Hand-over note after the visit to the car plant's pallet hall.

The plant moves body modules on steel pallets between assembly stations. It wants driverless pallet carriers: battery vehicles that take a pallet from one station and hand it over at the next with nobody helping. The lines are converted one after another, so the order is 20 vehicles a year.

Fixed on their side:
- The pallet is 2,190 mm long and 1,300 mm wide, weighs up to 1,000 kg, and stands on two runners 2,150 mm apart. It travels lengthwise on the vehicle.
- Stations pass it sideways, from left or right, at 420 mm above the floor.
- Routes are marked by magnets in the floor. Floors are dry and level; cover plates up to 25 mm high pass between the wheels.
- The battery changing station works from the vehicle's left, on a bed 532 mm high, with 48 V batteries. It may offer a battery 12 mm aside and 5 mm low.

What they need:
- 1.4 m/s or more with a full load, and a stop from full speed within 1.5 m.
- Halting at a station within 15 mm; the pallet clear of the vehicle 10 s after it starts to move.
- Turning round inside a 5 m circle.
- At most 3,800 mm long, 1,750 mm wide and 1,900 mm high.
- At most 1,650 kg empty with its battery, for the workshop's crane.
- 8 hours between battery changes, driving half of the time.
- People cross the routes, so ISO 3691-4 applies. The vehicle must stop for a person ahead or behind, and when it touches anyone on any side.
- Plant fitters must be able to change a worn drive tyre without taking the drive out.

The maker is a laser-cutting, welding and machining shop. Its laser table is 1,500 mm wide, and it does no moulding or casting.

# The design

## What the pallet and the hall ask for

I put the empty vehicle at 1,400 kg, so 2,400 kg rolls when loaded. At a rolling resistance of 2%, that takes 2,400 × 9.81 × 0.02 = 471 N. Moving the pallet sideways over plastic at a friction of 0.2 takes 9,810 × 0.2 = 1,962 N. The hardest cases are a full stop, a steered wheel turned on the spot, and a pallet half off one side.

## Where the wheels, the pallet and the battery go

| Question | Option | Verdict |
|---|---|---|
| Wheels | One steered drive wheel in front, two fixed wheels behind | Chosen: three wheels always touch the floor |
| | Two drive wheels amidships, castors at the ends | Needs suspension, or an uneven floor unloads a drive wheel |
| Transfer | Two chains under the runners | Chosen: one shaft drives both |
| | Driven rollers, one every 100 mm | About 28 rollers, all to be linked to a drive |
| Battery | Above the drive wheel | Chosen: its weight gives grip |
| | Under the pallet | Cells 402 mm high do not fit below chains at 420 mm |

The pallet's middle stands exactly over the rear axle, where the wheel triangle is widest. I estimate 760 kg of the empty vehicle on the front wheel and 640 kg on the rear pair.

If the station takes over before the pallet is 293 mm off centre, 93 mm of that for upper contact strips, one rear wheel carries 1,000 × (0.5 + 293/1,310) + 320 = 1,044 kg. A station that stands low takes over only when the pallet's middle passes the end sprockets, 712 mm out. The wheel then stands under 1,000 × (0.5 + 712/1,310) + 320 = 1,364 kg. Wheels with 60 mm tyres take only 1,100 kg, so the tyres are 80 mm wide and the wheels rated for 1,500 kg, a tenth above this estimate. The side beams are 106 mm wide to take them. The 25 mm pin sees 6.69 kN × 17.5 mm / 1,534 mm³ = 76 MPa.

## A drive that turns inside 500 mm

With the drive wheel at 90°, the vehicle turns about the middle of its rear axle. The nose's corner then sweeps √(450² + 2,135²) = 2,182 mm.

The motor must turn with the wheel, so it lies across it on one cheek of a fork. Brake and encoder sit on the other cheek. The motor's far corner sweeps √(232² + 75²) = 244 mm in an opening of 250 mm radius.

- **Traction:** a 1.2 kW motor gives 3.9 N m at 2,930 rpm. A 24:1 planetary set in the hub makes that 3.9 × 24 × 0.94 = 88 N m, or 704 N at a 125 mm radius, against 471 N needed. Speed is 1.6 m/s. Peak torque is 220 N m; the gear set takes 250 N m.
- **Brake:** it closes by springs. 16 × 24 = 384 N m gives 3,072 N and stops 2,400 kg from 1.6 m/s in 1.0 m. The gear set allows 500 N m in an emergency stop.
- **Steering:** turning the standing wheel takes about 0.7 × 7,500 N × 20 mm = 105 N m. A 40 N m gear motor through a 27-tooth pinion and a 108-tooth ring gives 40 × 4 × 0.95 = 152 N m. The crossed roller bearing is rated at 76.8 kN static.

## Passing the pallet sideways

Two 12B-1 chains run 2,150 mm apart on polyethylene rails, with their tops at 420 mm. One 35 mm shaft with a single long keyway keeps them in step. The gear motor hangs on this shaft, and a torque arm between rubber buffers holds it, so weld errors do not bend the shaft.

Its 126 N m at a 51.8 mm radius pulls 2,430 N, against 1,962 N. Fixed guides leave 2,230 mm for the 2,190 mm pallet. Guards fill the nips at the end sprockets and end 14 mm below the load.

The conveyor may run only when a station sensor reads a docked station. Light barriers watch both open sides.

## A battery that leaves by itself

Twenty-four 2 V cells of 240 Ah weigh 341 kg. The tray runs on slides at 532 mm. Their ends drop 6 mm and flare about 18 mm at 12°, which takes in the station's 5 and 12 mm errors. An incoming tray presses a sprung bolt down; a small motor draws the bolt for the way out. Current passes through sliding contacts.

## Finding the station and stopping for people

Loaded tyres squash and slip, so two separate 150 mm wheels on sprung arms measure the distance. They run on the rear axle's line and do not scrub in turns. One encoder count is 471/4,096 = 0.12 mm. A bar of Hall sensors, 30 mm above the floor, is there to read the magnets; it has yet to be tried over the plant's own.

A laser scanner looks out at each end, and rubber contact strips run all round. All of them go to a two-channel safety controller, which drops the contactors, the drives' torque and the brake feed.

## Making twenty a year

| Pieces | Material | Process and what it asks |
|---|---|---|
| Chassis and conveyor plates | S235, mostly 6 to 10 mm | Laser-cut and welded; flat shapes |
| Drive plate | S235, 20 mm | Plasma-cut; bearing and pinion seats milled once its two walls are welded on |
| Posts, rails, bearers | S235 hollow section | Sawn, drilled |
| Hood and rear covers | DC01, 2 mm | Laser-cut, rolled or folded |
| Deck | S235, 3 mm | Laser-cut; 1,500 mm at its widest, as the table allows |
| Eleven bumper rails | 6063-T6 | One extruded section, sawn |
| Fork cheeks | S235, 19 mm | Ground on both faces |
| Hub, stub axles, pins | C45 | Turned |
| Motor housing, brake can | 6061-T6 | Turned |
| Steering ring, pinions | 42CrMo4 | Turned, hobbed |
| Wear rails, slides, nip guards | HDPE | Sawn, milled |

Each side beam is two 8 mm webs under an 8 mm cap. With the pallet that far out, a conveyor foot puts 5.8 kN on it 941 mm from the axle. At the pin's hole that gives 5.5 kN m / 117 cm³ = 47 MPa.

Motors, gear sets, load wheels, bearings, chains, cells, sensors and controllers are bought.

## Leads, assembly and a new tyre

Three leads cross above the tyre in a covered channel and rise through the steering bearing's centre. Above it, free loops of 0.7 m take the twist: 90/0.7 = 130° per metre.

The chassis is welded and painted first. The hub drive is built on a bench, lifted in from below and bolted from above. Tower, electrics, covers and hood follow, then the conveyor, which is built up aside, its deck, the bumper and the battery.

For a new tyre, the nose is jacked up and the skirt taken off. The encoder, can, brake and brake-side cheek then come off sideways. Eight screws then free the tyre's steel rim; the reducer stays in the hub. The battery's bed unscrews to free the steering motor.

## Check against the brief

| Target | Verdict |
|---|---|
| 1,000 kg pallet at 420 mm, either side | To be tested at a level and at a low station, with 1,044 and 1,364 kg on the worst rear wheel, which is rated for 1,500 kg |
| 1.4 m/s loaded | Met forward, 1.6 m/s; to be tested in reverse, which is held to 0.3 m/s until braking tests allow more |
| Stop within 1.5 m | To be tested; 1.0 m plus reaction time |
| Halt within 15 mm | To be tested |
| Pallet clear in 10 s | Met if the station runs as fast; 1,525 mm, past the upper strips, at 0.2 m/s is 7.6 s |
| 5 m turning circle | Met, 4.4 m |
| 3,800 × 1,750 × 1,900 mm | Met, 3,400 × 1,564 × 1,680 mm; the upper strips may widen it to 1,750 mm |
| 25 mm cover plates | Missed within 10 mm of the drive tyre, where the hub's flange runs 16 mm high: can the plant keep its plates that far from the tyre's track? Met elsewhere on new tyres, 30 mm under magnet bar and jack pads; a drive tyre worn by 6 mm lowers the bar by 6 × 1,358/1,650 = 5 mm, so a smaller wear limit must be worked out, with the tyres' squash counted in; floor brushes and earthing strap bend |
| 1,650 kg empty | Met by estimate, 1,400 kg; to be weighed |
| 8 h per battery | To be tested; 9.2 kWh usable at about 0.7 kW is 13 h |
| Battery station | Met for 12 and 5 mm by the sizes, with 1 mm to spare in height; to be tried at the station |
| ISO 3691-4, stopping for people and on touch | Missed on touch: the strips feel only what is 40 to 75 mm above the floor. The conveyor's sides need a second row that stands out past covers and guides, within the 93 mm a side that the width limit leaves; the gap to the station grows. Still to be worked out are the row's ends, which would stand out past the lower strips and must feel a person too, and how a jack reaches the rear pads under it. Stopping for people is to be tested |
| Tyre change with the drive in place | To be tested; the tyre must be tilted off over the shaft's end |
| 20 a year, 1,500 mm laser table | Met with nothing to spare; the deck takes the table's full width |

Weak spots:
- The vehicle is for level floors. A 5% ramp asks 2,400 × 9.81 × 0.05 = 1,177 N for the weight alone, above the rated 704 N.
- The full brake force needs a grip of 3,072/7,460 = 0.41 at the one braked wheel, and more in reverse, when weight shifts off it. The floor must stay clean: can the plant keep the routes so? Until it answers, this stays open. In reverse the safety controller therefore holds 0.3 m/s. Even a grip of 0.1 brakes with 746 N / 2,400 kg = 0.31 m/s² and stops that in 0.3² / (2 × 0.31) = 0.15 m. Braking tests with the tallest load decide how far the limit may rise, so that the vehicle still stops within the rear scanner's field.
- The planet carrier's screws end 1.1 mm short of the planets. A screw 5 mm longer would jam them.
- The rear lifting threads lie under the deck, which must come off before the crane is used.

The model that follows does not yet have the upper strips. They hold up its release; the questions about the cover plates and the clean floor can be settled meanwhile.

design.py (build123d, millimetres) builds the pieces and their assembly, and ends with product, the parts list, where each made piece names the folder of its shop programs. Its other words: bodies: what moves as one, the first standing still; joins: how the copies of a body hold; joints: a tree, each at 0 in the pose drawn; stops: copies that meet at the end of a range; loops: pins that close a linkage; couples: gears, screws, belts and cables; rolls: how it runs on the floor; springs: their two ends; cables: drawn only; order: each copy with the way it comes from, and how far; show: about six seconds of the product at work; along: threaded on before the wire is fixed; carries: the load of its use; yearly: how many are made in a year; spec: the ratings, loads, sizes and flows of such a product; drives: what moves each axis; tools: tool points with their payload; unit: two parts of one bought reducer or screw. Part 1 of 6:

FILE: design.py
"""Driverless three-wheeled pallet carrier with a two-strand chain conveyor, wide version.

y runs back from the bumper's nose, +x is the vehicle's left side. Pieces of the weldments and covers are
drawn from the vehicle's datum; turned and bought pieces stand on their own axis, z.
"""
import math
from functools import cache

from build123d import *


LEFT, RIGHT, AHEAD, BACK, UP, DOWN = (1, 0, 0), (-1, 0, 0), (0, -1, 0), (0, 1, 0), (0, 0, 1), (0, 0, -1)
SIDES = (1, -1)
KEYS = {5: (5, 3), 6: (6, 3.5), 10: (8, 5)}  # DIN 6885 width: height, depth in the shaft


def sin(degrees):
    return math.sin(math.radians(degrees))


def cos(degrees):
    return math.cos(math.radians(degrees))


def tan(degrees):
    return math.tan(math.radians(degrees))


def facing(point, way, across=None):
    """A place whose z points that way."""
    return Plane(origin=point, z_dir=way, x_dir=across).location


def circle_of(place, diameter, angles, z=0):
    return [place * Pos(diameter / 2 * cos(a), diameter / 2 * sin(a), z) for a in angles]


def grid_of(place, xs, ys, z=0):
    return [place * Pos(x, y, z) for x in xs for y in ys]


def behind(places, depth):
    """The far side of what the screws pass: where their nuts stand."""
    return [p * Pos(0, 0, -depth) * Rot(180, 0, 0) for p in places]


# ---------------------------------------------------------------- bumper
LENGTH, HALF_WIDTH, HEIGHT = 3400, 782, 1680
NOSE_HALF, NOSE_ANGLE = 450, 30
CORNER_Y = (HALF_WIDTH - NOSE_HALF) * tan(NOSE_ANGLE)
CORNER_RUN = (HALF_WIDTH - NOSE_HALF) / cos(NOSE_ANGLE)
BOTTOM, STRIP_H, STRIP_DEPTH = 40, 35, 64
STRIP_Z = BOTTOM + STRIP_H / 2
RAIL_TOP, RAIL_T, RAIL_WALL, RAIL_SCREW_Z = 104, 10, 2.5, 87
EDGE = STRIP_DEPTH + RAIL_T  # the chassis lies this far inside the bumper's outline
SEAMS = ((878, 885), (2087, 2089))
REAR_SCANNER_X, SCANNER_GAP = 200, 88
# each run: start, heading, length, mitres at start and end, screws along it
RUNS = {
    "nose": ((-NOSE_HALF, 0), 0, 2 * NOSE_HALF, NOSE_ANGLE / 2, NOSE_ANGLE / 2, (100, 450, 800)),
    "corner": ((NOSE_HALF, 0), NOSE_ANGLE, CORNER_RUN, NOSE_ANGLE / 2, 45 - NOSE_ANGLE / 2, (100, 260)),
    "front": ((HALF_WIDTH, CORNER_Y), 90, SEAMS[0][0] - CORNER_Y, 45 - NOSE_ANGLE / 2, 0, (140, 370, 600)),
    "middle": ((HALF_WIDTH, SEAMS[0][1]), 90, SEAMS[1][0] - SEAMS[0][1], 0, 0, (101, 351, 601, 851, 1101)),
    "aft": ((HALF_WIDTH, SEAMS[1][1]), 90, LENGTH - SEAMS[1][1], 0, 45, (100, 280, 530, 780, 1030)),
    "tail": ((HALF_WIDTH, LENGTH), 180, 2 * HALF_WIDTH, 45, 45, ()),
    "short tail": ((HALF_WIDTH, LENGTH), 180, HALF_WIDTH - REAR_SCANNER_X - SCANNER_GAP, 45, 0, (197, 392)),
    "long tail": ((REAR_SCANNER_X - SCANNER_GAP, LENGTH), 180, HALF_WIDTH + REAR_SCANNER_X - SCANNER_GAP, 0, 45, (112, 307, 502, 697)),
}
PAIRED_RUNS = ("corner", "front", "middle", "aft")


def run_place(run, side=1):
    """x runs along the bumper, y points inward; a run on the right side starts from its other end."""
    (x, y), heading, length = RUNS[run][:3]
    if side < 0:
        x, y, heading = -x - length * cos(heading), y + length * sin(heading), -heading
    return Pos(x, y, 0) * Rot(0, 0, heading)


def run_screws(run, side=1):
    return [facing((s if side > 0 else RUNS[run][2] - s, EDGE - RAIL_WALL, RAIL_SCREW_Z), AHEAD) for s in RUNS[run][5]]


RAIL_SCREWS = [run_place(run, side) * p for run in RUNS for side in (SIDES if run in PAIRED_RUNS else (1,)) for p in run_screws(run, side)]

# ---------------------------------------------------------------- chassis
PLATE_T = 8
SIDE_X, INNER_X, CHASSIS_TOP = HALF_WIDTH - EDGE, 602, 240
TOWER_END, CHASSIS_END = 875, 3234
BEAM_START = TOWER_END + PLATE_T
WALL_X, WALL_T, WALL_Y, WALL_TOP = 458, 10, 310, 520
WING_TOP, WING_T = 332, 4
WING_X = WALL_X + WING_TOP - RAIL_TOP
DRIVE_PLATE_Z, DRIVE_PLATE_T = 330, 20
DRIVE_PLATE_TOP = DRIVE_PLATE_Z + DRIVE_PLATE_T
CROSS, CROSS_WALL, CROSS_Z, CROSS_YS = 100, 6, 110, (945, 1820, 2345, 3000)
TAIL_STAYS = (-610, -330, 320, 610)
SIDE_BEAM_X = (SIDE_X + INNER_X) / 2
LIFT_YS, LIFT_THREAD, LIFT_BOSS = (912, 2500), 20, (50, 25)  # for DIN 580 eye bolts, 1200 kg each; the rear pair lies under the deck
LIFT_POINTS = [Pos(s * SIDE_BEAM_X, y, CHASSIS_TOP - PLATE_T) for s in SIDES for y in LIFT_YS]
JACK_YS, JACK_PAD = (945, 2500), (102, 100, 10)  # 1000 kg each; a toe jack on them stays 10 under the contact strips
JACK_POINTS = [Pos(s * SIDE_BEAM_X, y, BOTTOM) for s in SIDES for y in JACK_YS]
SWEEP_D = 500
LOOM_HOLE, LOOM_AT, LOOM_Z, GROMMET_HOLE = 90, (-200, 780), 215, 12
SKIRT_Y, SKIRT_T, SKIRT_TOP, FLAT_HALF, FACET_ANGLE = 168, 3, 490, 236, 32
LOCK_X, LOCK_Z = 380, 272
VENT_H, VENT_PITCH, VENT_Z, VENT_ROWS = 9, 18, 118, 11
HATCH_X, HATCH_W, HATCH_H = 172, 78, 66
GREY_HALF, GREY_Z = 228, 398
SCANNER_W, SCANNER_H, SCANNER_D = 155, 182, 156
FRONT_SCANNER = facing((-203, 248, 108 + SCANNER_H / 2), AHEAD, LEFT)
REAR_SCANNER = facing((REAR_SCANNER_X, 3200, 82 + SCANNER_H / 2), BACK, RIGHT)
SCANNER_HOLES = ((-55, 55), (-50, 50))
GUARD_HALF, GUARD_T, GUARD_LOW, GUARD_TOP, SEAT_T = 102, 4, 186, 297, 4
FRONT_SCANNER_SCREWS = behind(grid_of(FRONT_SCANNER, *SCANNER_HOLES), SEAT_T)
REAR_SCANNER_SCREWS = behind(grid_of(REAR_SCANNER, *SCANNER_HOLES), SEAT_T)
SCANNER_FOOT, SCANNER_FOOT_HOLES = (130, 28), ((-50, 50), (0,))
SCANNER_FOOT_AT = Pos(FRONT_SCANNER.position.X - 22, FRONT_SCANNER.position.Y + SEAT_T + SCANNER_FOOT[1] / 2, RAIL_TOP)
SCANNER_FOOT_SCREWS = behind(grid_of(SCANNER_FOOT_AT, *SCANNER_FOOT_HOLES), PLATE_T)
WINDOW_Y, WINDOW_Z = 2350, 160
STATION_LEAD, STRIP_LEAD = (2250, 180), (-60, 70)
STATION_SENSORS = [facing((s * (INNER_X + PLATE_T), WINDOW_Y, WINDOW_Z), (s, 0, 0), (0, s, 0)) for s in SIDES]
STATION_SCREWS = [p for at in STATION_SENSORS for p in grid_of(at, (0,), (-34, 34), 4)]
TAIL_BOX_X, TAIL_BOX_Z, TAIL_BOX_W, TAIL_BOX_H, TAIL_BOX_D, TAIL_BOX_T = 470, 172, 244, 120, 36, 2
TAIL_BOXES = [facing((s * TAIL_BOX_X, CHASSIS_END + TAIL_BOX_D, TAIL_BOX_Z), BACK, (s, 0, 0)) for s in SIDES]
TAIL_LAMP_U, TAIL_STOP_U = 42, -44
TAIL_BOX_HOLES = ((-104, 104), (-42, 42))
TAIL_BOX_SCREWS = [p for at in TAIL_BOXES for p in grid_of(at, *TAIL_BOX_HOLES)]


def on_facet(side, x, z):
    """A place on the skirt's corner facet, with its x level."""
    return facing((side * x, SKIRT_Y + (x - FLAT_HALF) * tan(FACET_ANGLE), z), (side * sin(FACET_ANGLE), -cos(FACET_ANGLE), 0),
                  (cos(FACET_ANGLE), side * sin(FACET_ANGLE), 0))


SKIRT_LOCKS = [on_facet(s, LOCK_X, LOCK_Z) for s in SIDES]
SKIRT_SCREWS = [p * Pos(0, 0, 2) for p in SKIRT_LOCKS]
GREY_SCREWS = [facing((s * (GREY_HALF - 20), SKIRT_Y - 2, GREY_Z + 42), AHEAD) for s in SIDES]
HATCH_SCREWS = [facing((HATCH_X + s * 30, SKIRT_Y - 2, RAIL_TOP + HATCH_H / 2), AHEAD) for s in SIDES]

# ---------------------------------------------------------------- steered hub drive
STEER_Y, STEER_RANGE = 485, 90
WHEEL_D, WHEEL_W, HUB_HALF = 250, 80, 50
HUB_D, RIM_D, RIM_PCD, RIM_ANGLES, RIM_THREAD = 184, 218, 200, range(0, 360, 45), 18
AXLE = facing((0, STEER_Y, WHEEL_D / 2), LEFT, BACK)  # z along the axle, y up
MOTOR_WAY = AXLE * Rot(0, 180, 0)
GEAR_HALF, GEAR_RING_D, GEAR_MODULE, SUN_TEETH, ANNULUS_TEETH = 18, 158, 1.375, 24, 96
SUN_D, ANNULUS_D = GEAR_MODULE * SUN_TEETH, GEAR_MODULE * ANNULUS_TEETH  # the set is drawn to its pitch circles
STAGE_RATIO = ANNULUS_TEETH / SUN_TEETH  # both stages run in the one annulus: 4 x (1 + 4) + 4 = 24
BASE_END, SLOW_STAGE, FAST_STAGE = -8, (-7.4, 5.5), (10.5, 17.5)  # along the axle: the fixed carrier's plate, and each stage's teeth
ANNULUS_PINS = [facing((s * (GEAR_RING_D / 2 - 6), 0, 0), (s, 0, 0)) for s in SIDES]  # they end 5 behind the tooth roots
HUB_BEARING, HUB_SEAL, SHAFT_SEAL = (130, 165, 18), (140, 165, 12), (25, 40, 7)
ROTOR_BEARING, LOCATING_BEARING = (20, 47, 14), (15, 35, 11)  # the first floats in the motor's cap
SHIM_T, END_PLAY = 0.5, 0.1  # the shim is picked to leave the hub's bearings this play
CARRIER_SPIGOT, CARRIER_DOWEL, CARRIER_DOWEL_ANGLE = (56, 4), (12, 24), 90
CHEEK_X, CHEEK_T, CHEEK_R, STUB_PILOT = 53, 19, 90, 70
CHEEK_OUT = CHEEK_X + CHEEK_T
AXLE_PCD, AXLE_ANGLES = 96, range(0, 360, 60)
AXLE_COUNTERBORE = (15, 8.5)  # the heads lie under the brake's flange, and the carrier's screws end short of the planets
CAN_D, CAN_FLANGE_D, CAN_FLANGE_T, CAN_PCD, CAN_ANGLES = 150, 176, 8, 163, (45, 135, 225, 315)
MOTOR_L, STATOR_D, AIR_GAP_D, STACK, MOTOR_CAP_T, MOTOR_CAP_PCD = 150, 120, 70, (36, 116), 10, 136
GLAND, BRAKE_CAN_L = facing((0, CAN_D / 2, 24), BACK), 78
BRAKE_D, BRAKE_PCD, BRAKE_L, BRAKE_ANGLES = 128, 112, 57, (90, 210, 330)
ENCODER_PCD, ENCODER_L, ENCODER_BORE = 40, 42, 12
SLEW_BORE, SLEW_D, SLEW_H, SLEW_INNER_PCD, SLEW_OUTER_PCD, SLEW_ANGLES = 90, 210, 25, 112, 187, range(15, 360, 30)
SLEW_SEAT_D, SLEW_SEAT_DEPTH = SLEW_D + 0.06, 2
SLEW_Z = DRIVE_PLATE_Z + SLEW_SEAT_DEPTH - SLEW_H
MODULE, RING_TEETH, PINION_TEETH, BACKLASH, RING_Z, RING_W, RING_BORE = 2.5, 108, 27, 0.15, 270, 30, 76
PINION_R, PINION_ANGLE = MODULE * (RING_TEETH + PINION_TEETH) / 2, 50
STEER_AXIS = Pos(0, STEER_Y, 0)
STEER_MOTOR, STEER_ENCODER = [Pos(s * PINION_R * cos(PINION_ANGLE), STEER_Y - PINION_R * sin(PINION_ANGLE), DRIVE_PLATE_TOP) for s in SIDES]
PINION_PILOT, PINION_PCD, PINION_FLANGE_T = 80, 98, 8
PINION_TURNS = [180 - PINION_ANGLE, PINION_ANGLE]  # a tooth of each pinion points at the steering axis
DOG_R, DOG_D, DOG_L, DOG_SEAT, STOP_ANGLE, STOP_L = 120, 16, 45, 20, 108, 50
DOG_Z = RING_Z + RING_W - DOG_SEAT
SWITCH_ANGLE, SWITCH_GAP = 97, 1.5  # the dog trips a limit switch just past the range, and still covers it at the stop
STEER_STOPS = circle_of(STEER_AXIS, 2 * DOG_R, (90 - STOP_ANGLE, 90 + STOP_ANGLE), SLEW_Z)
LIMIT_SWITCHES = circle_of(STEER_AXIS, 2 * DOG_R, (90 - SWITCH_ANGLE, 90 + SWITCH_ANGLE), DRIVE_PLATE_TOP)
BRIDGE_Y, BRIDGE_W, BRIDGE_H, BRIDGE_HOLES = 91, 50, 30, ((-18, 18), (-13, 13))
BRIDGES = grid_of(STEER_AXIS, (0,), (BRIDGE_Y, -BRIDGE_Y), RING_Z)
FORK_HOLES, FORK_DOWELS = (BRIDGE_HOLES[0], [s * BRIDGE_Y + d for s in SIDES for d in BRIDGE_HOLES[1]]), (BRIDGE_Y, -BRIDGE_Y)
CHEEK_TOP, EAR_ROW = RING_Z - 2 - WHEEL_D / 2, (RING_Z - BRIDGE_H / 2 - WHEEL_D / 2,)  # above the axle
CAN_DOWELS, SLOT_PLAY = (0, 180), 1  # a dowel that only clocks a piece stands in a radial slot with this play
CHANNEL, LEAD_COVER, LEAD_COVER_HOLES = (204, 18, 17), (96, 124, 2), ((-30, 30), (-52, 52))  # the leads' way over the tyre
# The three leads that turn with the fork: diameter, place in the ring's bore, and x of the clip at the end of their free loop
FORK_LEADS = {"motor": (13, (0, 0), 175), "encoder": (6, (18, -5), 205), "brake": (6, (18, 5), 235)}
P_CLIPS, CLIP_Y, CLIP_WALL, CLIP_LEGS = {13: (14, 20), 6: (11.5, 17.5)}, 470, 2.3, 1.8  # lead: its screw and the legs' end
LEAD_CLIPS = {name: Pos(x, CLIP_Y, DRIVE_PLATE_TOP) for name, (_, _, x) in FORK_LEADS.items()}
CLIP_SCREWS = [LEAD_CLIPS[name] * Pos(P_CLIPS[d][0], 0, CLIP_LEGS) for name, (d, _, _) in FORK_LEADS.items()]
LEAD_COVER_SCREWS = behind(grid_of(STEER_AXIS, *LEAD_COVER_HOLES, RING_Z), LEAD_COVER[2])
RIM_SCREWS = circle_of(MOTOR_WAY, RIM_PCD, RIM_ANGLES, HUB_HALF)
FORK_SCREWS = grid_of(STEER_AXIS, *FORK_HOLES, RING_Z + RING_W - 11)
BRAKE_CHEEK_SCREWS, MOTOR_CHEEK_SCREWS = [grid_of(way, FORK_HOLES[1], EAR_ROW, CHEEK_OUT) for way in (AXLE, MOTOR_WAY)]
BRAKE_STUB_SCREWS, CARRIER_SCREWS = [circle_of(way, AXLE_PCD, AXLE_ANGLES, CHEEK_OUT - AXLE_COUNTERBORE[1]) for way in (AXLE, MOTOR_WAY)]
CAN_SCREWS = [p for way in (AXLE, MOTOR_WAY) for p in circle_of(way, CAN_PCD, CAN_ANGLES, CHEEK_OUT + CAN_FLANGE_T)]
MOTOR_CAP_SCREWS = circle_of(MOTOR_WAY, MOTOR_CAP_PCD, CAN_ANGLES, CHEEK_OUT + MOTOR_L + MOTOR_CAP_T)
BRAKE_SCREWS = circle_of(AXLE, BRAKE_PCD, BRAKE_ANGLES, CHEEK_OUT + BRAKE_L)
DRIVE_ENCODER_SCREWS = circle_of(AXLE, ENCODER_PCD, (0, 180), CHEEK_OUT + BRAKE_CAN_L + ENCODER_L)
SLEW_OUTER_SCREWS = behind(circle_of(STEER_AXIS, SLEW_OUTER_PCD, SLEW_ANGLES, SLEW_Z + 8.6), 0)
SLEW_INNER_SCREWS = circle_of(STEER_AXIS, SLEW_INNER_PCD, SLEW_ANGLES, SLEW_Z + SLEW_H - 8.6)
PINION_SCREWS = [p for at in (STEER_MOTOR, STEER_ENCODER) for p in circle_of(at, PINION_PCD, CAN_ANGLES, PINION_FLANGE_T)]

# ---------------------------------------------------------------- rear wheels and floor sensing
REAR_Y, SUPPORT_D, SUPPORT_W, SUPPORT_RIM = 2135, 200, 80, 160
SUPPORT_X = SIDE_BEAM_X
SUPPORT_BEARING, SUPPORT_SLEEVE_D, PIN_GROOVE = (25, 62, 17), 34, 19
SUPPORTS = [facing((s * SUPPORT_X, REAR_Y, SUPPORT_D / 2), (s, 0, 0), (0, s, 0)) for s in SIDES]  # z outward, y up
KEEPER_T, KEEPER_SCREW_Y = 6, 30
KEEPER_AT = INNER_X - SUPPORT_X - KEEPER_T
KEEPER_SCREWS = [p for at in SUPPORTS for p in behind(grid_of(at, (-22, 22), (KEEPER_SCREW_Y,), KEEPER_AT), 0)]
END_WASHER = (28, 3)
PIN_WASHERS = [at * Pos(0, 21, SIDE_X - SUPPORT_X) for at in SUPPORTS]  # above the rail, lapping the pin's outer end
PIN_SCREWS = [p * Pos(0, 0, END_WASHER[1]) for p in PIN_WASHERS]
MEASURE_X, MEASURE_D, MEASURE_W, MEASURE_RIM = 511, 150, 24, 138
ARM_L, ARM_T, ARM_H, ARM_HEAD_D, ARM_X = 235, 30, 36, 58, 477
ARM_PIN, ARM_STOP_AT, ARM_STOP_HOLE, ARM_SPRING_AT, ARM_BEARING, ARM_BORE = 12, 40, 22, 70, (12, 32, 16), 24
ARM_SWING = math.degrees(2 * math.asin((ARM_STOP_HOLE - ARM_PIN) / 4 / ARM_STOP_AT))
STOP_RISE = 4  # degrees by which the stop pin stands above the arm: the wheel drops 13 and lifts 45, more than passes under the bumper
ARM_RANGE = (STOP_RISE - ARM_SWING, STOP_RISE + ARM_SWING)
PIVOT_Y, ARM_Z, LUG_T, LUG_GAP, LUG_TOP, LUG_END = REAR_Y - ARM_L, MEASURE_D / 2, 6, 32.8, 140, 82
ARMS = [facing((s * ARM_X, PIVOT_Y, ARM_Z), (s, 0, 0), BACK) for s in SIDES]  # z outward, x along the arm
ARM_HEADS = [at * Pos(ARM_L, 0, 0) for at in ARMS]
WHEEL_AT, DISC_BORE, RETAINER_T, RETAINER_PCD, WASHER_T = MEASURE_X - ARM_X - MEASURE_W / 2, 14, 2, 46, 1.6
RETAINER_SCREWS = [p for at in ARM_HEADS for p in circle_of(at, RETAINER_PCD, (0, 180), ARM_T / 2 + RETAINER_T)]
DISC_WASHERS = [at * Pos(0, 0, WHEEL_AT + MEASURE_W) for at in ARM_HEADS]
DISC_SCREWS = [p * Pos(0, 0, WASHER_T) for p in DISC_WASHERS]
SPRING_D, SPRING_WIRE, SPRING_COILS, SPRING_FREE = 17, 2.2, 10, 61
SPRING_Z = ARM_Z + ARM_H / 2
SPRING_SEATS = [Pos(s * ARM_X, PIVOT_Y + ARM_SPRING_AT, SPRING_Z) for s in SIDES]
SPRING_ROOF_SCREWS = behind(SPRING_SEATS, SPRING_Z - LUG_TOP)
ARM_ENCODER_SCREWS = [p for at in ARM_HEADS for p in behind(circle_of(at, ENCODER_PCD, (90, 270), -ARM_T / 2), ENCODER_L)]
BRUSH_Z, BRUSH_T, BRUSH_HOLES = 85, 8, (-40, 40)
BRUSHES = [facing((s * MEASURE_X, y - CROSS / 2, BRUSH_Z), AHEAD, LEFT) for y in CROSS_YS[1:3] for s in SIDES]
BRUSH_SCREWS = [p for at in BRUSHES for p in grid_of(at, BRUSH_HOLES, (0,), BRUSH_T)]
STRAP = facing((MEASURE_X + BRUSH_HOLES[0], CROSS_YS[0] + CROSS / 2, BRUSH_Z), BACK, RIGHT)
STRAP_SCREWS = [STRAP * Pos(0, 0, BRUSH_T)]
BAR_Y, BAR_Z, BAR_L, BAR_W, BAR_H, BAR_FLOOR, BAR_LID_T, BAR_BOLT_X = 777, 30, 410, 54, 28, 8, 3, 190
BAR = Pos(0, BAR_Y, BAR_Z)
BAR_POCKET, BAR_CABLE_X, BAR_SPIGOT, BAR_COUNTERBORE = (346, 42), 150, 12, (17, 11)
HALL_BOARD, HALL_HOLES, BOARD_T = (330, 34), ((-160, 0, 160), (0,)), 1.6
BAR_WASHERS = behind(grid_of(BAR, (-BAR_BOLT_X, BAR_BOLT_X), (0,), BAR_COUNTERBORE[1]), 0)
BAR_SCREWS = [p * Pos(0, 0, WASHER_T) for p in BAR_WASHERS]
HALL_SCREWS = grid_of(BAR, *HALL_HOLES, BAR_FLOOR + BOARD_T)

# ---------------------------------------------------------------- conveyor
STRAND_YS = (1060, 3210)
BEAM_HALF, BEAM_T, BEAM_Z, BEAM_TOP, BEAM_END = 50, 6, 266, 386, 774
CHAIN_12B = dict(pitch=19.05, roller=12.07, inner=11.68, link=15.62, pin=5.72, width=22.7, plate=16.13, sheet=1.8, tooth=11.1)  # ISO 606
LOAD_TEETH, LOAD_LINKS = 17, 174
LOAD_PCD = CHAIN_12B["pitch"] / sin(180 / LOAD_TEETH)
END_X, END_Z, SHAFT_X, SHAFT_Z, SNUB_REACH, SNUB_Z = -712, 360, -270, 288, 120, 315
LOBE_HALF, LOBE_Z = 160, 242


def chain_wheels(idler_x):
    """The sprockets of a strand, clockwise in x and z: end idler, tension idler, and the drive between two snub idlers outside the loop."""
    return [(Vector(END_X, END_Z), 1), (Vector(idler_x, END_Z), 1), (Vector(SHAFT_X + SNUB_REACH, SNUB_Z), -1), (Vector(SHAFT_X, SHAFT_Z), 1),
            (Vector(SHAFT_X - SNUB_REACH, SNUB_Z), -1)]


def chain_legs(wheels):
    """For each sprocket: the chain's heading as it arrives and as it leaves, the pitches that it wraps, and those of the straight that follows."""
    straights = []
    for (a, way), (b, next_way) in zip(wheels, wheels[1:] + wheels[:1]):
        span, aside = b - a, (way - next_way) * LOAD_PCD / 2
        straights.append((math.degrees(math.atan2(span.Y, span.X) - math.asin(aside / span.length)), math.sqrt(span.length ** 2 - aside ** 2)))
    return [(arrive, leave, way * (arrive - leave) % 360 * LOAD_TEETH / 360, run / CHAIN_12B["pitch"])
            for (_, way), (arrive, _), (leave, run) in zip(wheels, straights[-1:] + straights[:-1], straights)]


def taut_idler():
    """Where the tension idler stands when the chain has no slack."""
    x = -END_X
    for _ in range(4):
        x += (LOAD_LINKS - sum(wrap + run for _, _, wrap, run in chain_legs(chain_wheels(x)))) * CHAIN_12B["pitch"] / 2
    return x


def chain_pins(wheels):
    """The pins of the chain, and for each sprocket the angle of a gap that holds one."""
    pins, gaps, s = [], [], 0
    for (centre, way), (arrive, leave, wrap, run) in zip(wheels, chain_legs(wheels)):
        gaps.append(arrive + way * (90 - s * 360 / LOAD_TEETH))
        while s < wrap + run:
            on_teeth = Vector(LOAD_PCD / 2, 0).rotate(Axis.Z, arrive + way * (90 - min(s, wrap) * 360 / LOAD_TEETH))
            pins.append(centre + on_teeth + Vector(max(s - wrap, 0) * CHAIN_12B["pitch"], 0).rotate(Axis.Z, leave))
            s += 1
        s -= wrap + run
    return pins[:LOAD_LINKS], gaps


IDLER_X, IDLER_TRAVEL = taut_idler(), (-16, 4)  # a worn chain is shortened by two pitches
CHAIN_WHEELS, DRIVEN_WHEEL, FIXED_WHEELS = chain_wheels(IDLER_X), 3, (0, 2, 4)
CHAIN_PINS, CHAIN_GAPS = chain_pins(CHAIN_WHEELS)
WEAR_HALF, WEAR_W, WEAR_H, WEAR_GROOVE, WEAR_LIP = 632, 28, 17.6, 21, 4
DECK_START, DECK_END, DECK_HALF, DECK_T = STRAND_YS[0] + BEAM_HALF, STRAND_YS[1] - BEAM_HALF, 738, 3
DECK_STEP_Y, DECK_WIDE = 2765, 750  # its wide end is as wide as the laser's table
# A nip guard fills in round the chain at each end sprocket, within 5 of it; lengths run outward from the sprocket's axis
NIP_ENDS, NIP_W, NIP_H, NIP_SLOT, NIP_MOUTH, NIP_ROOM, NIP_LIP = (-124, 68), 98, 20, 29, 45, 61, 3
NIP_SCREW_X, NIP_SCREW_YS, NIP_TRAVEL, NIP_HOLE = 600, (-30, 30), (-112, -91), 7  # it is moved with the tension idler
NIP_GUARDS = [Pos(x, y, BEAM_TOP) * Rot(0, 0, a) for y in STRAND_YS for x, a in ((IDLER_X, 0), (END_X, 180))]
NIP_WASHERS = [Pos(s * NIP_SCREW_X, y + d, BEAM_TOP + NIP_H) for y in STRAND_YS for s in SIDES for d in NIP_SCREW_YS]
NIP_SCREWS = [p * Pos(0, 0, WASHER_T) for p in NIP_WASHERS]
POCKET_FLOOR_L, POCKET_FLOOR_T = 200, 3


def on_strand(wheel, strand, along=0):
    """A place on that sprocket's axis, with z toward the deck's middle and x through a gap of its teeth."""
    (centre, _), gap, s = CHAIN_WHEELS[wheel], CHAIN_GAPS[wheel], SIDES[strand]
    return facing((centre.X, STRAND_YS[strand] + s * along, centre.Y), (0, s, 0), (cos(gap), 0, sin(gap)))


IDLER_W, IDLER_SPIGOT_D, IDLER_PIN_D, IDLER_SHOULDER_D, TENSION_Y, COLLAR = 18, 14, 20, 28, 30, (32, 14)
IDLERS = [on_strand(1, strand) for strand in (0, 1)]
FIXED_IDLERS = [on_strand(wheel, strand) for strand in (0, 1) for wheel in FIXED_WHEELS]
THICK_WASHER_T = 2.5
IDLER_WASHERS = behind(FIXED_IDLERS, BEAM_HALF)
IDLER_SCREWS = [p * Pos(0, 0, THICK_WASHER_T) for p in IDLER_WASHERS]


def radial(d, z, angle=0):
    """A place on that diameter, looking outward."""
    return Rot(0, 0, angle) * facing((d / 2, 0, z), LEFT)


COLLARS = [facing((IDLER_X, y + s * IDLER_W / 2, END_Z), (0, s, 0), UP) for y in STRAND_YS for s in SIDES]
SET_SCREW_L = 10
COLLAR_SET_SCREWS = [at * radial(IDLER_PIN_D + 2 * SET_SCREW_L, COLLAR[1] / 2) for at in COLLARS]
SHAFT_D, SHAFT_STUB, SHAFT_SLOT, SPROCKET_HUB, SHAFT_COLLAR = 35, 8, 50, (70, 34), (56, 16)
LOAD_SPROCKETS = [on_strand(DRIVEN_WHEEL, strand) for strand in (0, 1)]
DRIVE_SHAFT, BEAM_GAP = LOAD_SPROCKETS[0], STRAND_YS[1] - STRAND_YS[0]
SPROCKET_SCREW_AT, SPROCKET_SCREWS = 20, {0: SHAFT_D + 2 * (KEYS[10][0] - KEYS[10][1]), 90: SHAFT_D}  # one on the key, one on the shaft
SPROCKET_SET_SCREWS = [at * radial(d + 2 * SET_SCREW_L, SPROCKET_SCREW_AT, a) for at in LOAD_SPROCKETS for a, d in SPROCKET_SCREWS.items()]
FLANGE_UNIT = dict(long=161, wide=90, bolts=130, hole=16, flange=15, high=34, middle=19, ring=(1.5, 44.4), rim=46.1)  # UCFL207
FLANGE_UNITS = [facing((SHAFT_X, y, SHAFT_Z), (0, s, 0), (s, 0, 0)) for y, s in zip((DECK_START, DECK_END), SIDES)]  # y looks down
FLANGE_HOLES, GRUBS = ([s * FLANGE_UNIT["bolts"] / 2 for s in SIDES], (0,)), [(FLANGE_UNIT["ring"][1] - 6, a) for a in (210, 330)]
FLANGE_WASHERS = [p for at in FLANGE_UNITS for p in grid_of(at, *FLANGE_HOLES, FLANGE_UNIT["flange"])]
FLANGE_SCREWS, FLANGE_NUTS = [p * Pos(0, 0, THICK_WASHER_T) for p in FLANGE_WASHERS], behind(FLANGE_WASHERS, FLANGE_UNIT["flange"] + BEAM_T)
GRUB_SCREWS = [at * radial(SHAFT_D + 2 * SET_SCREW_L, *grub) for at in FLANGE_UNITS for grub in GRUBS]
TUBE, DECK_WALL, TOWER_WALL, BEARER_XS = 40, 4, 5, (-600, -320, 0, 320, 600)
DECK_SCREWS = grid_of(Pos(0, REAR_Y, BEAM_TOP + DECK_T), BEARER_XS, (-960, -320, 320, 960))
SIDE_COVER_X, SIDE_COVER_T, SIDE_COVER_PITCH, SIDE_COVER_Z = HALF_WIDTH - 3, 2, 485, 365
DECK_HOLE, SIDE_COVER_SLOT = 4.8, 7  # ISO 273 coarse, and slots: both rows of screws are 2 m long; under the heads
DECK_SIDE_X = SIDE_COVER_X - SIDE_COVER_T - TUBE / 2
SIDE_COVER_YS = [REAR_Y + k * SIDE_COVER_PITCH for k in range(-2, 3)]
SIDE_COVER_SCREWS = [facing((s * SIDE_COVER_X, y, SIDE_COVER_Z), (s, 0, 0)) for s in SIDES for y in SIDE_COVER_YS]
GEARMOTOR = Pos(SHAFT_X, 1330, SHAFT_Z)
GEARMOTOR_TOP, GEAR_CASE_L, MOTOR_OFFSET, MOTOR_TERMINALS = 366, 130, (-120, -43), (-20, 300, -53)
SLEEVE_AT, SLEEVE_L = GEARMOTOR.position.Y - STRAND_YS[0] - 3, GEAR_CASE_L + 6  # the hollow shaft, from the front strand
SHAFT_COLLARS = [DRIVE_SHAFT * Pos(0, 0, z) * Rot(0, 0, 90) for z in (SLEEVE_AT - SHAFT_COLLAR[1], SLEEVE_AT + SLEEVE_L)]
SHAFT_COLLAR_SCREWS = [at * radial(SHAFT_D + 2 * SET_SCREW_L, SHAFT_COLLAR[1] / 2) for at in SHAFT_COLLARS]
TORQUE_ARM, TORQUE_LUG_T, BUFFER_D, BUFFER_H = 230, 14, 40, 20
TORQUE_POINT = GEARMOTOR * Pos(-TORQUE_ARM, GEAR_CASE_L / 2, GEARMOTOR_TOP - SHAFT_Z)
BUFFERS = [TORQUE_POINT * Pos(0, 0, -z) for z in (BUFFER_H, 2 * BUFFER_H + TORQUE_LUG_T)]
TORQUE_SCREWS, TORQUE_WASHERS = [TORQUE_POINT * Pos(0, 0, PLATE_T)], behind(BUFFERS[1:], 0)
TORQUE_NUTS = behind(BUFFERS[1:], THICK_WASHER_T)
FOOT_L, FOOT_T, FOOT_HOLE, FOOT_BOLTS = 180, 10, 11, (-45, 45)
FOOT_YS = (DECK_START - BEAM_T + FOOT_L / 2, DECK_END + BEAM_T - FOOT_L / 2)
FOOT_WASHERS = [Pos(s * SUPPORT_X, y + d, BEAM_Z) for s in SIDES for y in FOOT_YS for d in FOOT_BOLTS]
FOOT_SCREWS = [p * Pos(0, 0, WASHER_T) for p in FOOT_WASHERS]
GUIDE_Z, GUIDE_H, GUIDE_T, GUIDE_FLAT, GUIDE_FLARE, POST_XS, POST_W, POST_T, POST_Z = 425, 40, 10, 687, 30, (-610, 0, 610), 60, 20, 335
BEAM_FRONT = STRAND_YS[0] - BEAM_HALF
HALF_TURN = Pos(0, 2 * REAR_Y, 0) * Rot(0, 0, 180)  # from the front strand to the rear one
FRONT_POST_WASHERS = [facing((x, BEAM_FRONT - POST_T, 362), AHEAD) for x in POST_XS]
POST_WASHERS = FRONT_POST_WASHERS + [HALF_TURN * p for p in FRONT_POST_WASHERS]
POST_SCREWS = [p * Pos(0, 0, END_WASHER[1]) for p in POST_WASHERS]
WEAR_SCREWS = [Pos(x, y, BEAM_TOP + WEAR_H - 0.5) for y in STRAND_YS for x in (-560, -190, 190, 560)]
TENSION_SCREWS = [facing((BEAM_END + BEAM_T, y + s * TENSION_Y, END_Z), LEFT) for y in STRAND_YS for s in SIDES]
TENSION_NUTS = behind(TENSION_SCREWS, BEAM_T)
MAST_X, MAST_Y, MAST_D, MAST_Z, MAST_TOP, CLAMP_Z, CLAMP = 700, 975, 20, 262, 585, 276, (50, 54, 25)
CLAMPS = [Pos(s * MAST_X, BEAM_FRONT, CLAMP_Z) for s in SIDES]
CLAMP_SCREWS = [at * facing((x, -CLAMP[1], CLAMP[2] / 2), AHEAD) for at in CLAMPS for x in (-17, 17)]
MAST_SET_SCREWS = [facing((s * MAST_X, MAST_Y - MAST_D / 2 - 10, CLAMP_Z + CLAMP[2] / 2), AHEAD) for s in SIDES]
BARRIER_SCREWS = [Pos(s * MAST_X, MAST_Y, MAST_TOP + 6) for s in SIDES]
REFLECTOR_X, REFLECTOR_Y, REFLECTOR_H, REFLECTOR_HOLES, LENS_H = DECK_SIDE_X, 3090, 26, (-30, 30), 46
REFLECTORS = [Pos(s * REFLECTOR_X, REFLECTOR_Y, BEAM_TOP) for s in SIDES]
REFLECTOR_SCREWS = [p for at in REFLECTORS for p in grid_of(at, (0,), REFLECTOR_HOLES, 4)]
BARRIER_TURN, BARRIER_DIP = [math.degrees(math.atan(v / (REFLECTOR_Y - MAST_Y)))
                             for v in (REFLECTOR_X - MAST_X, MAST_TOP + LENS_H - BEAM_TOP - REFLECTOR_H / 2)]  # each looks at its reflector

# ---------------------------------------------------------------- battery
TRAY_HALF, TRAY_Y, TRAY_W, TRAY_Z, TRAY_H, TRAY_T = 415, 544, 406, 532, 460, 4
CELL, CELLS_IN_ROW, POLE_Y, POLE_H = (65, 198, 402), 12, 55, 24  # DIN 3 PzS cells
CELL_Z = TRAY_Z + TRAY_T
CELL_PITCH = CELL[0] + 0.1
CELLS = [Pos(way * (k - (CELLS_IN_ROW - 1) / 2) * CELL_PITCH, TRAY_Y + way * (CELL[1] + 0.5) / 2, CELL_Z) * Rot(0, 0, 180 * (k % 2) + 90 * (1 - way))
         for way in SIDES for k in range(CELLS_IN_ROW)]
POLE_D, POLES, POLE_FUSE_H = 26, [Pos(0, s * POLE_Y, CELL[2] + POLE_H) for s in SIDES], 22  # plus and minus
POLE_FUSE = CELLS[-1] * POLES[0]
POLE_CAP_D, POLE_CAP_T, LINK_DROP = 32, 4, 8
TRAY_TOP, TRAY_END_X, TRAY_FLANGE, LID_T = TRAY_Z + TRAY_H, CELLS_IN_ROW * CELL_PITCH / 2 + 1, 32, 3
LID_SCREWS = grid_of(Pos(0, TRAY_Y, TRAY_TOP + LID_T), [s * (TRAY_END_X + 20) for s in SIDES], (-160, 160))
EYE_Z, EYE_T, EYE_SIZE, EYE_SLOT = 580, 10, (50, 160), (26, 120)  # for the changing station's hook
TRAY_CHAMFER, LEAD_NOTCH, NOTCH_Z, NOTCH_R = 12, (110, 190), TRAY_TOP - 42, 8
EDGING_T, EDGING_LAP = 2, 5
SLIDE_W, SLIDE_LIP, SLIDE_LIP_H, BATTERY_RAIL_W, BATTERY_RAIL_HALF = 56, 20, 14, 60, 440
SLIDE_EDGE, SLIDE_T = TRAY_W / 2 + 1.5, TRAY_Z - WALL_TOP
BATTERY_RAIL_YS = [TRAY_Y + s * (SLIDE_EDGE + SLIDE_LIP - SLIDE_W / 2) for s in SIDES]
SLIDE_XS, MOUTH_ANGLE, RAMP_DROP, FLARE_X = (-290, 0, 290), 12, 6, 325  # the mouth takes a tray that comes 12 aside and 5 low
SLIDE_SCREWS = [Pos(x, y, TRAY_Z - 1) for y in BATTERY_RAIL_YS for x in SLIDE_XS]
CONTACT_Z, CONTACT_DEPTH, CONTACT_BASE_T = 765, 25, 8
CONTACT = facing((0, TRAY_Y + TRAY_W / 2, CONTACT_Z), BACK, RIGHT)
CONTACT_SCREWS = grid_of(CONTACT, (-115, 115), (-53, 53), CONTACT_BASE_T)
CONTACT_RAIL_W, PLUS_TAIL, MINUS_TAIL = 30, (135, 30), (165, -30)  # each rail's terminal: x, and height above the plate's middle
BOLT_L, BOLT_W, BOLT_TOP, BOLT_RAMP, BOLT_STROKE = 26, 16, 22, 38, 20
BATTERY_LOCK = Pos(TRAY_HALF + BOLT_L / 2 + 3, 613, TRAY_Z - 10)
BATTERY_LOCK_SCREWS = [facing((WALL_X, BATTERY_LOCK.position.Y + d, 455), LEFT) for d in (-26, 26)]

# ---------------------------------------------------------------- tower and hood
HOOD_Y, HOOD_Z, HOOD_HALF, ROOF_Z, HOOD_T, LEAN = 156, 482, 470, 1455, 2, 2.25
BROW_Z, SLOPE, HOOD_EDGE_R, ROOF_R = 1255, 48, 20, 60
COVER_T, COVER_SEAM = 2, 1010
HOOD_END = TOWER_END - COVER_T
HOOD_RIM_H = 12
OPENING_YS, SILL_Z = (326, 812), 524
PANEL = facing((0, HOOD_Y + (BROW_Z - HOOD_Z) * tan(LEAN), BROW_Z), (0, -sin(SLOPE), cos(SLOPE)), LEFT)
PANEL_T, PANEL_OUTLINE, PANEL_RIM = 3, [(177, 28), (362, 188), (362, 230)], 16
PANEL_FACE = PANEL * Pos(0, 0, PANEL_T)
PANEL_SCREWS = [PANEL_FACE * Pos(s * u, v) for s in SIDES for u, v in ((168, 36), (352, 196), (150, 222))]
DISPLAY_AT, DISPLAY, KEYPAD_AT, KEYPAD = (-16, 145), (184, 104), (-152, 145), (58, 108)
STOPS_AT, KEY_AT, RED_AT, GREEN_AT = [(-245, 150), (245, 150)], (186, 190), (102, 118), (-204, 194)
WHITE_AT = [(102, 190), (138, 190), (102, 154), (138, 154), (174, 154), (138, 118)]
BUTTON_HOLE = 22.3  # IEC 60947-5-1
DISPLAY_SCREWS = [p for (u, v), (w, h) in ((DISPLAY_AT, DISPLAY), (KEYPAD_AT, KEYPAD))
                  for p in behind(grid_of(PANEL, (u,), (v - h / 2 + 5, v + h / 2 - 5)), 0)]


def on_front(z):
    return facing((0, HOOD_Y + (z - HOOD_Z) * tan(LEAN), z), (0, -cos(LEAN), sin(LEAN)), LEFT)


def on_side(side, y, z):
    """A place on the hood's side, with its x level and its y up the sheet."""
    return facing((side * (HOOD_HALF - (z - HOOD_Z) * tan(LEAN)), y, z), (side * cos(LEAN), 0, sin(LEAN)), (0, side, 0))


def on_back(x, z, out=0):
    return facing((x, TOWER_END + out, z), BACK, RIGHT)


HANDLE, HANDLE_HOLE = on_front(531), (102, 32)
PANE, PANE_SIZE, PANE_T, PANE_RIM = on_side(1, 600, 1245), (440, 320), 2, 24
PANE_SCREWS = grid_of(PANE, *[(-v / 2 + PANE_RIM / 2, v / 2 - PANE_RIM / 2) for v in PANE_SIZE], PANE_T)
HINGE_X, HINGE_W, HINGE_Y, HINGE_Z, LEAF_T, HOOD_OPEN = 135, 72, 885, 1463, 5, 55
HINGES = [Pos(s * HINGE_X, HINGE_Y, HINGE_Z) for s in SIDES]
LEAF_HOLES, ROOF_LEAF_Y, FIXED_LEAF_Z = (-22, 22), -28, -38
ROOF_LEAF_SCREWS = [p for at in HINGES for p in grid_of(at, LEAF_HOLES, (ROOF_LEAF_Y,), ROOF_Z + LEAF_T - HINGE_Z)]
FIXED_LEAF_SCREWS = [on_back(s * HINGE_X + d, HINGE_Z + FIXED_LEAF_Z, LEAF_T) for s in SIDES for d in LEAF_HOLES]
HINGE_PAD, HOOD_BEAM_WALL = (120, 6), 3
POST_X, FRONT_POST_Y, TOWER_FOOT_T, SHELF_Z, TOP_RAIL_Z, TOP_RAIL_HALF = 350, 296, 10, 1050, 1425, 410
REAR_POST_Y = HOOD_END - TUBE / 2
TOWER_FOOT_HOLES = (-80, -45)
TOWER_SCREWS = [Pos(s * (POST_X + d), y, DRIVE_PLATE_TOP + TOWER_FOOT_T) for s in SIDES for y in (FRONT_POST_Y, REAR_POST_Y)
                for d in TOWER_FOOT_HOLES]
BED_HOLES = (-11, 11)
BED_SCREWS = [Pos(s * POST_X, y + d, WALL_TOP - TUBE + TOWER_WALL) for s in SIDES for y in BATTERY_RAIL_YS for d in BED_HOLES]
GAS_FOOT, GAS_HEAD, GAS_EYE_T, GAS_SHOULDER, GAS_TUBE_L = (420, 1120), (720, 1385), 10, 12, 285
GAS_X, HOOD_LUG_YS = POST_X + TUBE / 2 + LUG_T + GAS_SHOULDER / 2, (560, 826)
FRAME_LUG_X, HOOD_LUG_X = GAS_X - GAS_SHOULDER / 2, GAS_X + GAS_SHOULDER / 2  # the faces that the shoulder screws stand on
GAS_SHUT = math.dist(GAS_FOOT, GAS_HEAD)
GAS_OPEN = (Vector(0, GAS_HEAD[0] - HINGE_Y, GAS_HEAD[1] - HINGE_Z).rotate(Axis.X, -HOOD_OPEN)
            + Vector(0, HINGE_Y - GAS_FOOT[0], HINGE_Z - GAS_FOOT[1])).length
GAS_WAY = (0, (GAS_FOOT[0] - GAS_HEAD[0]) / GAS_SHUT, (GAS_FOOT[1] - GAS_HEAD[1]) / GAS_SHUT)
GAS_SPRINGS = [facing((s * GAS_X, *GAS_HEAD), GAS_WAY, LEFT) for s in SIDES]
GAS_PINS = [facing((s * x, *at), (s * way, 0, 0)) for x, at, way in ((HOOD_LUG_X, GAS_HEAD, -1), (FRAME_LUG_X, GAS_FOOT, 1)) for s in SIDES]
LATCH_X, LATCH_Y, LATCH_Z, LATCH_REACH, LATCH_HOLES = 466, 882, 1035, 130, (-66, -42)
LATCHES = [Pos(s * LATCH_X, LATCH_Y, LATCH_Z) * Rot(0, 90 - 90 * s, 0) for s in SIDES]
LATCH_SCREWS = [on_back(s * (LATCH_X + d), LATCH_Z, 4) for s in SIDES for d in LATCH_HOLES]
LAMP_X, LAMP_Y, LAMP_Z, LAMP_D, LAMP_TOP, BRACKET_T, BRACKET_DROP = 394, 946, 1415, 70, 1522, 4, 70
BRACKET_XS = (LAMP_X, -LAMP_X, 0)
LEAD_XS, LEAD_Z = (280, -280, 0), 1305
BRACKET_SCREWS = [on_back(x + d, LAMP_Z - 26, BRACKET_T) for x in BRACKET_XS for d in (-12, 12)]
UPPER_COVER_SCREWS = [on_back(s * POST_X, z) for s in SIDES for z in (1090, 1290)]
LOWER_COVER_SCREWS = [on_back(s * POST_X, z) for s in SIDES for z in (540, 950)]
SILL_SCREWS = [facing((WALL_X + COVER_T, y, 501), LEFT) for y in (360, 760)]
FANS, FAN_SIZE, FAN_T, FAN_BORE, FAN_FLANGE, FAN_HOLES = [on_back(s * HINGE_X, 955) for s in SIDES], 80, 25, 76.4, 4, (-35.75, 35.75)
FAN_NUTS = [p for at in FANS for p in grid_of(at, FAN_HOLES, FAN_HOLES, FAN_FLANGE)]
FAN_SCREWS = behind(FAN_NUTS, FAN_FLANGE + COVER_T)
GRILLES = [on_back(s * HINGE_X, 1167) for s in SIDES]
GRILLE_SCREWS = behind([p for at in GRILLES for p in grid_of(at, FAN_HOLES, FAN_HOLES)], COVER_T)
HOLDER, HOLDER_SIZE, HOLDER_T = on_back(0, CONTACT_Z), (400, 166), 10

COLLECTOR_HOLES = ((-125, 125), (-62, 62))
COLLECTOR_SCREWS = grid_of(HOLDER, *COLLECTOR_HOLES, HOLDER_T)
HOLDER_HOLES = ((-185, 185), (-68, 68))
HOLDER_SCREWS = grid_of(HOLDER, *HOLDER_HOLES, HOLDER_T)

# ---------------------------------------------------------------- electrics
MOUNT_T, FLANGE_T = 6, 3
POWER_PANEL = facing((0, FRONT_POST_Y - TUBE / 2 - MOUNT_T, 0), AHEAD, LEFT)
SHELF = Pos(0, 0, SHELF_Z + MOUNT_T)
POWER_PANEL_SCREWS = grid_of(POWER_PANEL, (-POST_X, POST_X), (570, 970))
SHELF_SCREWS = grid_of(SHELF, (-POST_X, POST_X), (340, 790))
# each module: its place, and width, height and depth of its case
MODULES = {
    "inverter": (POWER_PANEL * Pos(175, 760), (140, 200, 66)),
    "steering amplifier": (POWER_PANEL * Pos(-175, 690), (110, 130, 50)),
    "conveyor controller": (POWER_PANEL * Pos(-175, 910), (110, 130, 50)),
    "contactor": (POWER_PANEL * Pos(0, 715), (60, 70, 62)),
    "precharge contactor": (POWER_PANEL * Pos(0, 609), (60, 70, 62)),
    "main fuse": (POWER_PANEL * Pos(0, 836), (60, 80, 40)),
    "isolator": (POWER_PANEL * Pos(0, 940), (60, 60, 62)),
    "computer": (SHELF * Pos(-160, 440) * Rot(0, 0, 180), (260, 170, 110)),
    "converter": (SHELF * Pos(-230, 770), (130, 90, 60)),
    "buffer battery": (SHELF * Pos(-160, 316), (190, 70, 105)),
    "radio": (SHELF * Pos(-85, 770), (90, 90, 36)),
    "gyro": (Pos(-175, 620, DRIVE_PLATE_TOP) * Rot(0, 0, 180), (90, 86, 50)),
    "junction box": (Pos(0, CROSS_YS[2], CROSS_Z + CROSS / 2), (240, 80, 60)),
}
POWER_UNITS = ("inverter", "steering amplifier", "conveyor controller", "contactor", "precharge contactor", "main fuse", "isolator")
TERMINAL_L, TERMINAL_Z, TWO_SIDED = 12, 20, (*POWER_UNITS, "junction box")


def module_holes(size):
    return ((-size[0] / 2 - 8, size[0] / 2 + 8), (-size[1] / 2 + 12, size[1] / 2 - 12) if size[1] > 100 else (0,))


def module_screws(*names):
    return [p for n in names for p in grid_of(MODULES[n][0], *module_holes(MODULES[n][1]), FLANGE_T)]


POWER_SCREWS = module_screws(*POWER_UNITS)
CONTROL_SCREWS = module_screws("computer", "converter", "buffer battery", "radio")
GYRO_SCREWS, JUNCTION_SCREWS = module_screws("gyro"), module_screws("junction box")
DIN_RAIL, DIN_RAIL_L = SHELF * Pos(150, 765), 320
DIN_SCREWS = grid_of(DIN_RAIL, (-150, 150), (0,), 1)
IO_BOARD_AT, IO_BOARD, IO_HOLES, STANDOFF_H = SHELF * Pos(170, 440), (160, 100), ((-75, 0, 75), (-45, 45)), 10
IO_STANDOFFS = grid_of(IO_BOARD_AT, *IO_HOLES)
IO_SCREWS = grid_of(IO_BOARD_AT, *IO_HOLES, STANDOFF_H + BOARD_T)
IO_PLUG_Y, IO_PLUG_H, IO_PLUGS = 40, 10, {"supply": -58, "bus": -38, "left lamp": -17, "right lamp": 17, "lock": 37, "fans": 57}
SAFETY_SLICES, SLICE_W = 7, 22.5  # the first two take the encoders and the docking signals
SAFETY_CONTROLLER, SAFETY_SIZE = DIN_RAIL * Pos(-62.5, 0), (SAFETY_SLICES * SLICE_W, 100, 115)
FUSE_ROW, FUSE_ROW_SIZE = DIN_RAIL * Pos(80, 0), (112, 64, 56)


# ================================================================ features
PITCH = {3: 0.5, 4: 0.7, 5: 0.8, 6: 1, 8: 1.25, 10: 1.5, 12: 1.75, 20: 2.5}
CLEAR = {3: 3.4, 4: 4.5, 5: 5.5, 6: 6.6, 8: 9, 10: 11, 12: 13.5}
TAP_DRILL = {3: 2.5, 4: 3.3, 5: 4.2, 6: 5, 8: 6.8, 10: 8.5, 20: 17.5}
CLINCH = {4: (5.4, 7.9), 5: (6.4, 8.7)}  # self-clinching nuts: hole and body
TIGHT, SLIP = 0.012, 0.02  # rings that turn under their load: k6 on shafts, N7 in bores; standing rings, and hubs pushed on by hand: g6, H7
WELD_PLAY = 0.8  # between two plates of a weldment
HERE = Location()
CUT = Mode.SUBTRACT


def side_plane(x):
    """Sketch in y and z; extrudes toward +x."""
    return Plane.YZ.offset(x)


def cross_plane(y):
    """Sketch in x and z; extrudes toward the nose."""
    return Plane.XZ.offset(-y)


def both_sides(half):
    return [*half, *[(-x, y) for x, y in reversed(half)]]


def outline(points):
    with BuildLine(mode=Mode.PRIVATE) as line:
        Polyline(*points, close=True)
    face = Face(line.wire())
    add(face if face.normal_at().Z > 0 else -face)


def window(x0, x1, y0, y1, r=0, mode=Mode.ADD):
    with Locations(((x0 + x1) / 2, (y0 + y1) / 2)):
        RectangleRounded(abs(x1 - x0), abs(y1 - y0), r, mode=mode) if r else Rectangle(abs(x1 - x0), abs(y1 - y0), mode=mode)


def discs(points, d, mode=CUT):
    with Locations(*points):
        Circle(d / 2, mode=mode)


def block(x0, x1, y0, y1, z0, z1, mode=Mode.ADD):
    with Locations(((x0 + x1) / 2, (y0 + y1) / 2, (z0 + z1) / 2)):
        Box(abs(x1 - x0), abs(y1 - y0), abs(z1 - z0), mode=mode)


def rod(d, z0, z1, places=(HERE,), mode=Mode.ADD):
    with Locations(*[p * Pos(0, 0, (z0 + z1) / 2) for p in places]):
        Cylinder(d / 2, abs(z1 - z0), mode=mode)


def drill(places, d, depth, start=0):
    """Holes down the screws' axes, from start to depth under their heads."""
    rod(d, -start, -depth, places, CUT)


def blind(places, d, depth):
    """Holes that end in the drill's point."""
    drill(places, d, depth)
    with Locations(*behind(places, depth)):
        Cone(d / 2, 0, d / 2 / tan(59), align=(Align.CENTER, Align.CENTER, Align.MIN), mode=CUT)


def tap(places, d, depth):
    """Blind threads, with the tap drill three pitches deeper."""
    drill(places, d, depth)
    blind(places, TAP_DRILL[d], depth + 3 * PITCH[d])


def countersink(places, d, depth, sunk=0):
    """For ISO 10642 heads that lie sunk under the face."""
    drill(places, CLEAR[d], depth)
    with Locations(*behind(places, -sunk)):
        Cone(1.12 * d + sunk, CLEAR[d] / 2, 1.12 * d + sunk - CLEAR[d] / 2, align=(Align.CENTER, Align.CENTER, Align.MIN), mode=CUT)


def keyseat(d, width, z0, z1):
    """A DIN 6885 seat on the shaft's +x side."""
    with BuildSketch(Plane.YZ.offset(d / 2 - KEYS[width][1])) as seat:
        with Locations((0, (z0 + z1) / 2)):
            SlotOverall(z1 - z0, width, rotation=90)
    extrude(seat.sketch, d, mode=CUT)


def keyway(d, width, z0, z1):
    block(0, d / 2 + KEYS[width][0] - KEYS[width][1] + 0.3, -width / 2, width / 2, z0, z1, CUT)


def turn(points, mode=Mode.ADD):
    """Revolves a half section of (radius, z) about z."""
    with BuildSketch(Plane.XZ) as half:
        outline(points)
    revolve(half.sketch, Axis.Z, mode=mode)


def stepped(z, outside, bore=(), lead=0.5):
    """A turned body from z up: steps of (diameter, to z), outside and in the bore. Its outer corners have a lead-in."""
    def flank(steps, way):
        points, low = [], z
        for k, (d, high) in enumerate(steps):
            for at, other, inward in ((low, k - 1, 1), (high, k + 1, -1)):
                rise = way * (d - steps[other][0]) / 2 if 0 <= other < len(steps) else lead * 2
                c = min(lead, rise / 2) if rise > 0 and d else 0
                across, along = (rise, 1) if 0 < rise < min(lead, 0.5) + 0.05 else (c, c)  # a low step is one taper
                points += [(d / 2 - way * across, at), (d / 2, at + inward * along)][::inward]
            low = high
        return [p for p, q in zip(points, [None, *points]) if q is None or math.dist(p, q) > 1e-6]
    turn(flank(outside, 1) + flank(bore or [(0, outside[-1][1])], -1)[::-1])


def ring_groove(d, width, z):
    turn([(d / 2, z), (d, z), (d, z + width), (d / 2, z + width)], CUT)


def dowel_slot(pcd, angle, d, z0, z1):
    """As wide as its dowel, and longer along the radius."""
    with BuildSketch(Plane.XY.offset(z0)) as slot:
        with PolarLocations(pcd / 2, 1, angle):
            SlotOverall(d + SLOT_PLAY, d)
    extrude(slot.sketch, z1 - z0, mode=CUT)


def chamfered_bore(d, length, lead):
    turn([(0, 0), (d / 2 + lead, 0), (d / 2, lead), (d / 2, length - lead), (d / 2 + lead, length), (0, length)], CUT)


def folded(points, t, r):
    """The section of a folded sheet: points are its mid-line's corners, r the inside radius."""
    with BuildSketch(mode=Mode.PRIVATE) as section:
        with BuildLine():
            FilletPolyline(*points, radius=r + t / 2)
        trace(line_width=t)
    add(section.sketch.clean())


def box_tube(plane, w, h, wall, length):
    with BuildSketch(plane) as section:
        RectangleRounded(w, h, 2 * wall)
        RectangleRounded(w - 2 * wall, h - 2 * wall, wall, mode=CUT)
    extrude(section.sketch, length)


def toothed_disc(teeth, width, first):
    """Involute teeth of 20 degrees, from z = 0; the first gap lies at that angle."""
    pitch_r = MODULE * teeth / 2
    base, root, tip = pitch_r * cos(20), pitch_r - 1.25 * MODULE, pitch_r + MODULE
    start, edges = max(base, root), []

    def flank(r, way, k):
        roll = math.acos(min(base / r, 1))
        half_gap = (math.pi * MODULE + BACKLASH * 2) / 4 / pitch_r + math.tan(roll) - roll - tan(20) + math.radians(20)
        return Vector(r, 0).rotate(Axis.Z, first + k * 360 / teeth + way * math.degrees(half_gap))
    for k in range(teeth):
        for way in SIDES:
            edges.append(Edge.make_three_point_arc(*[flank(r, way, k) for r in (start, pitch_r, tip)]))
            if start > root:
                edges.append(Edge.make_line(flank(root, way, k), flank(start, way, k)))
        edges += [Edge.make_line(flank(root, -1, k), flank(root, 1, k)), Edge.make_line(flank(tip, 1, k), flank(tip, -1, k + 1))]
    extrude(Face(Wire(edges)), width, dir=UP)


def nose_outline(inset, end):
    return both_sides([(NOSE_HALF - inset * tan(NOSE_ANGLE / 2), inset), (HALF_WIDTH - inset, CORNER_Y + inset * tan(45 - NOSE_ANGLE / 2)),
                       (HALF_WIDTH - inset, end)])
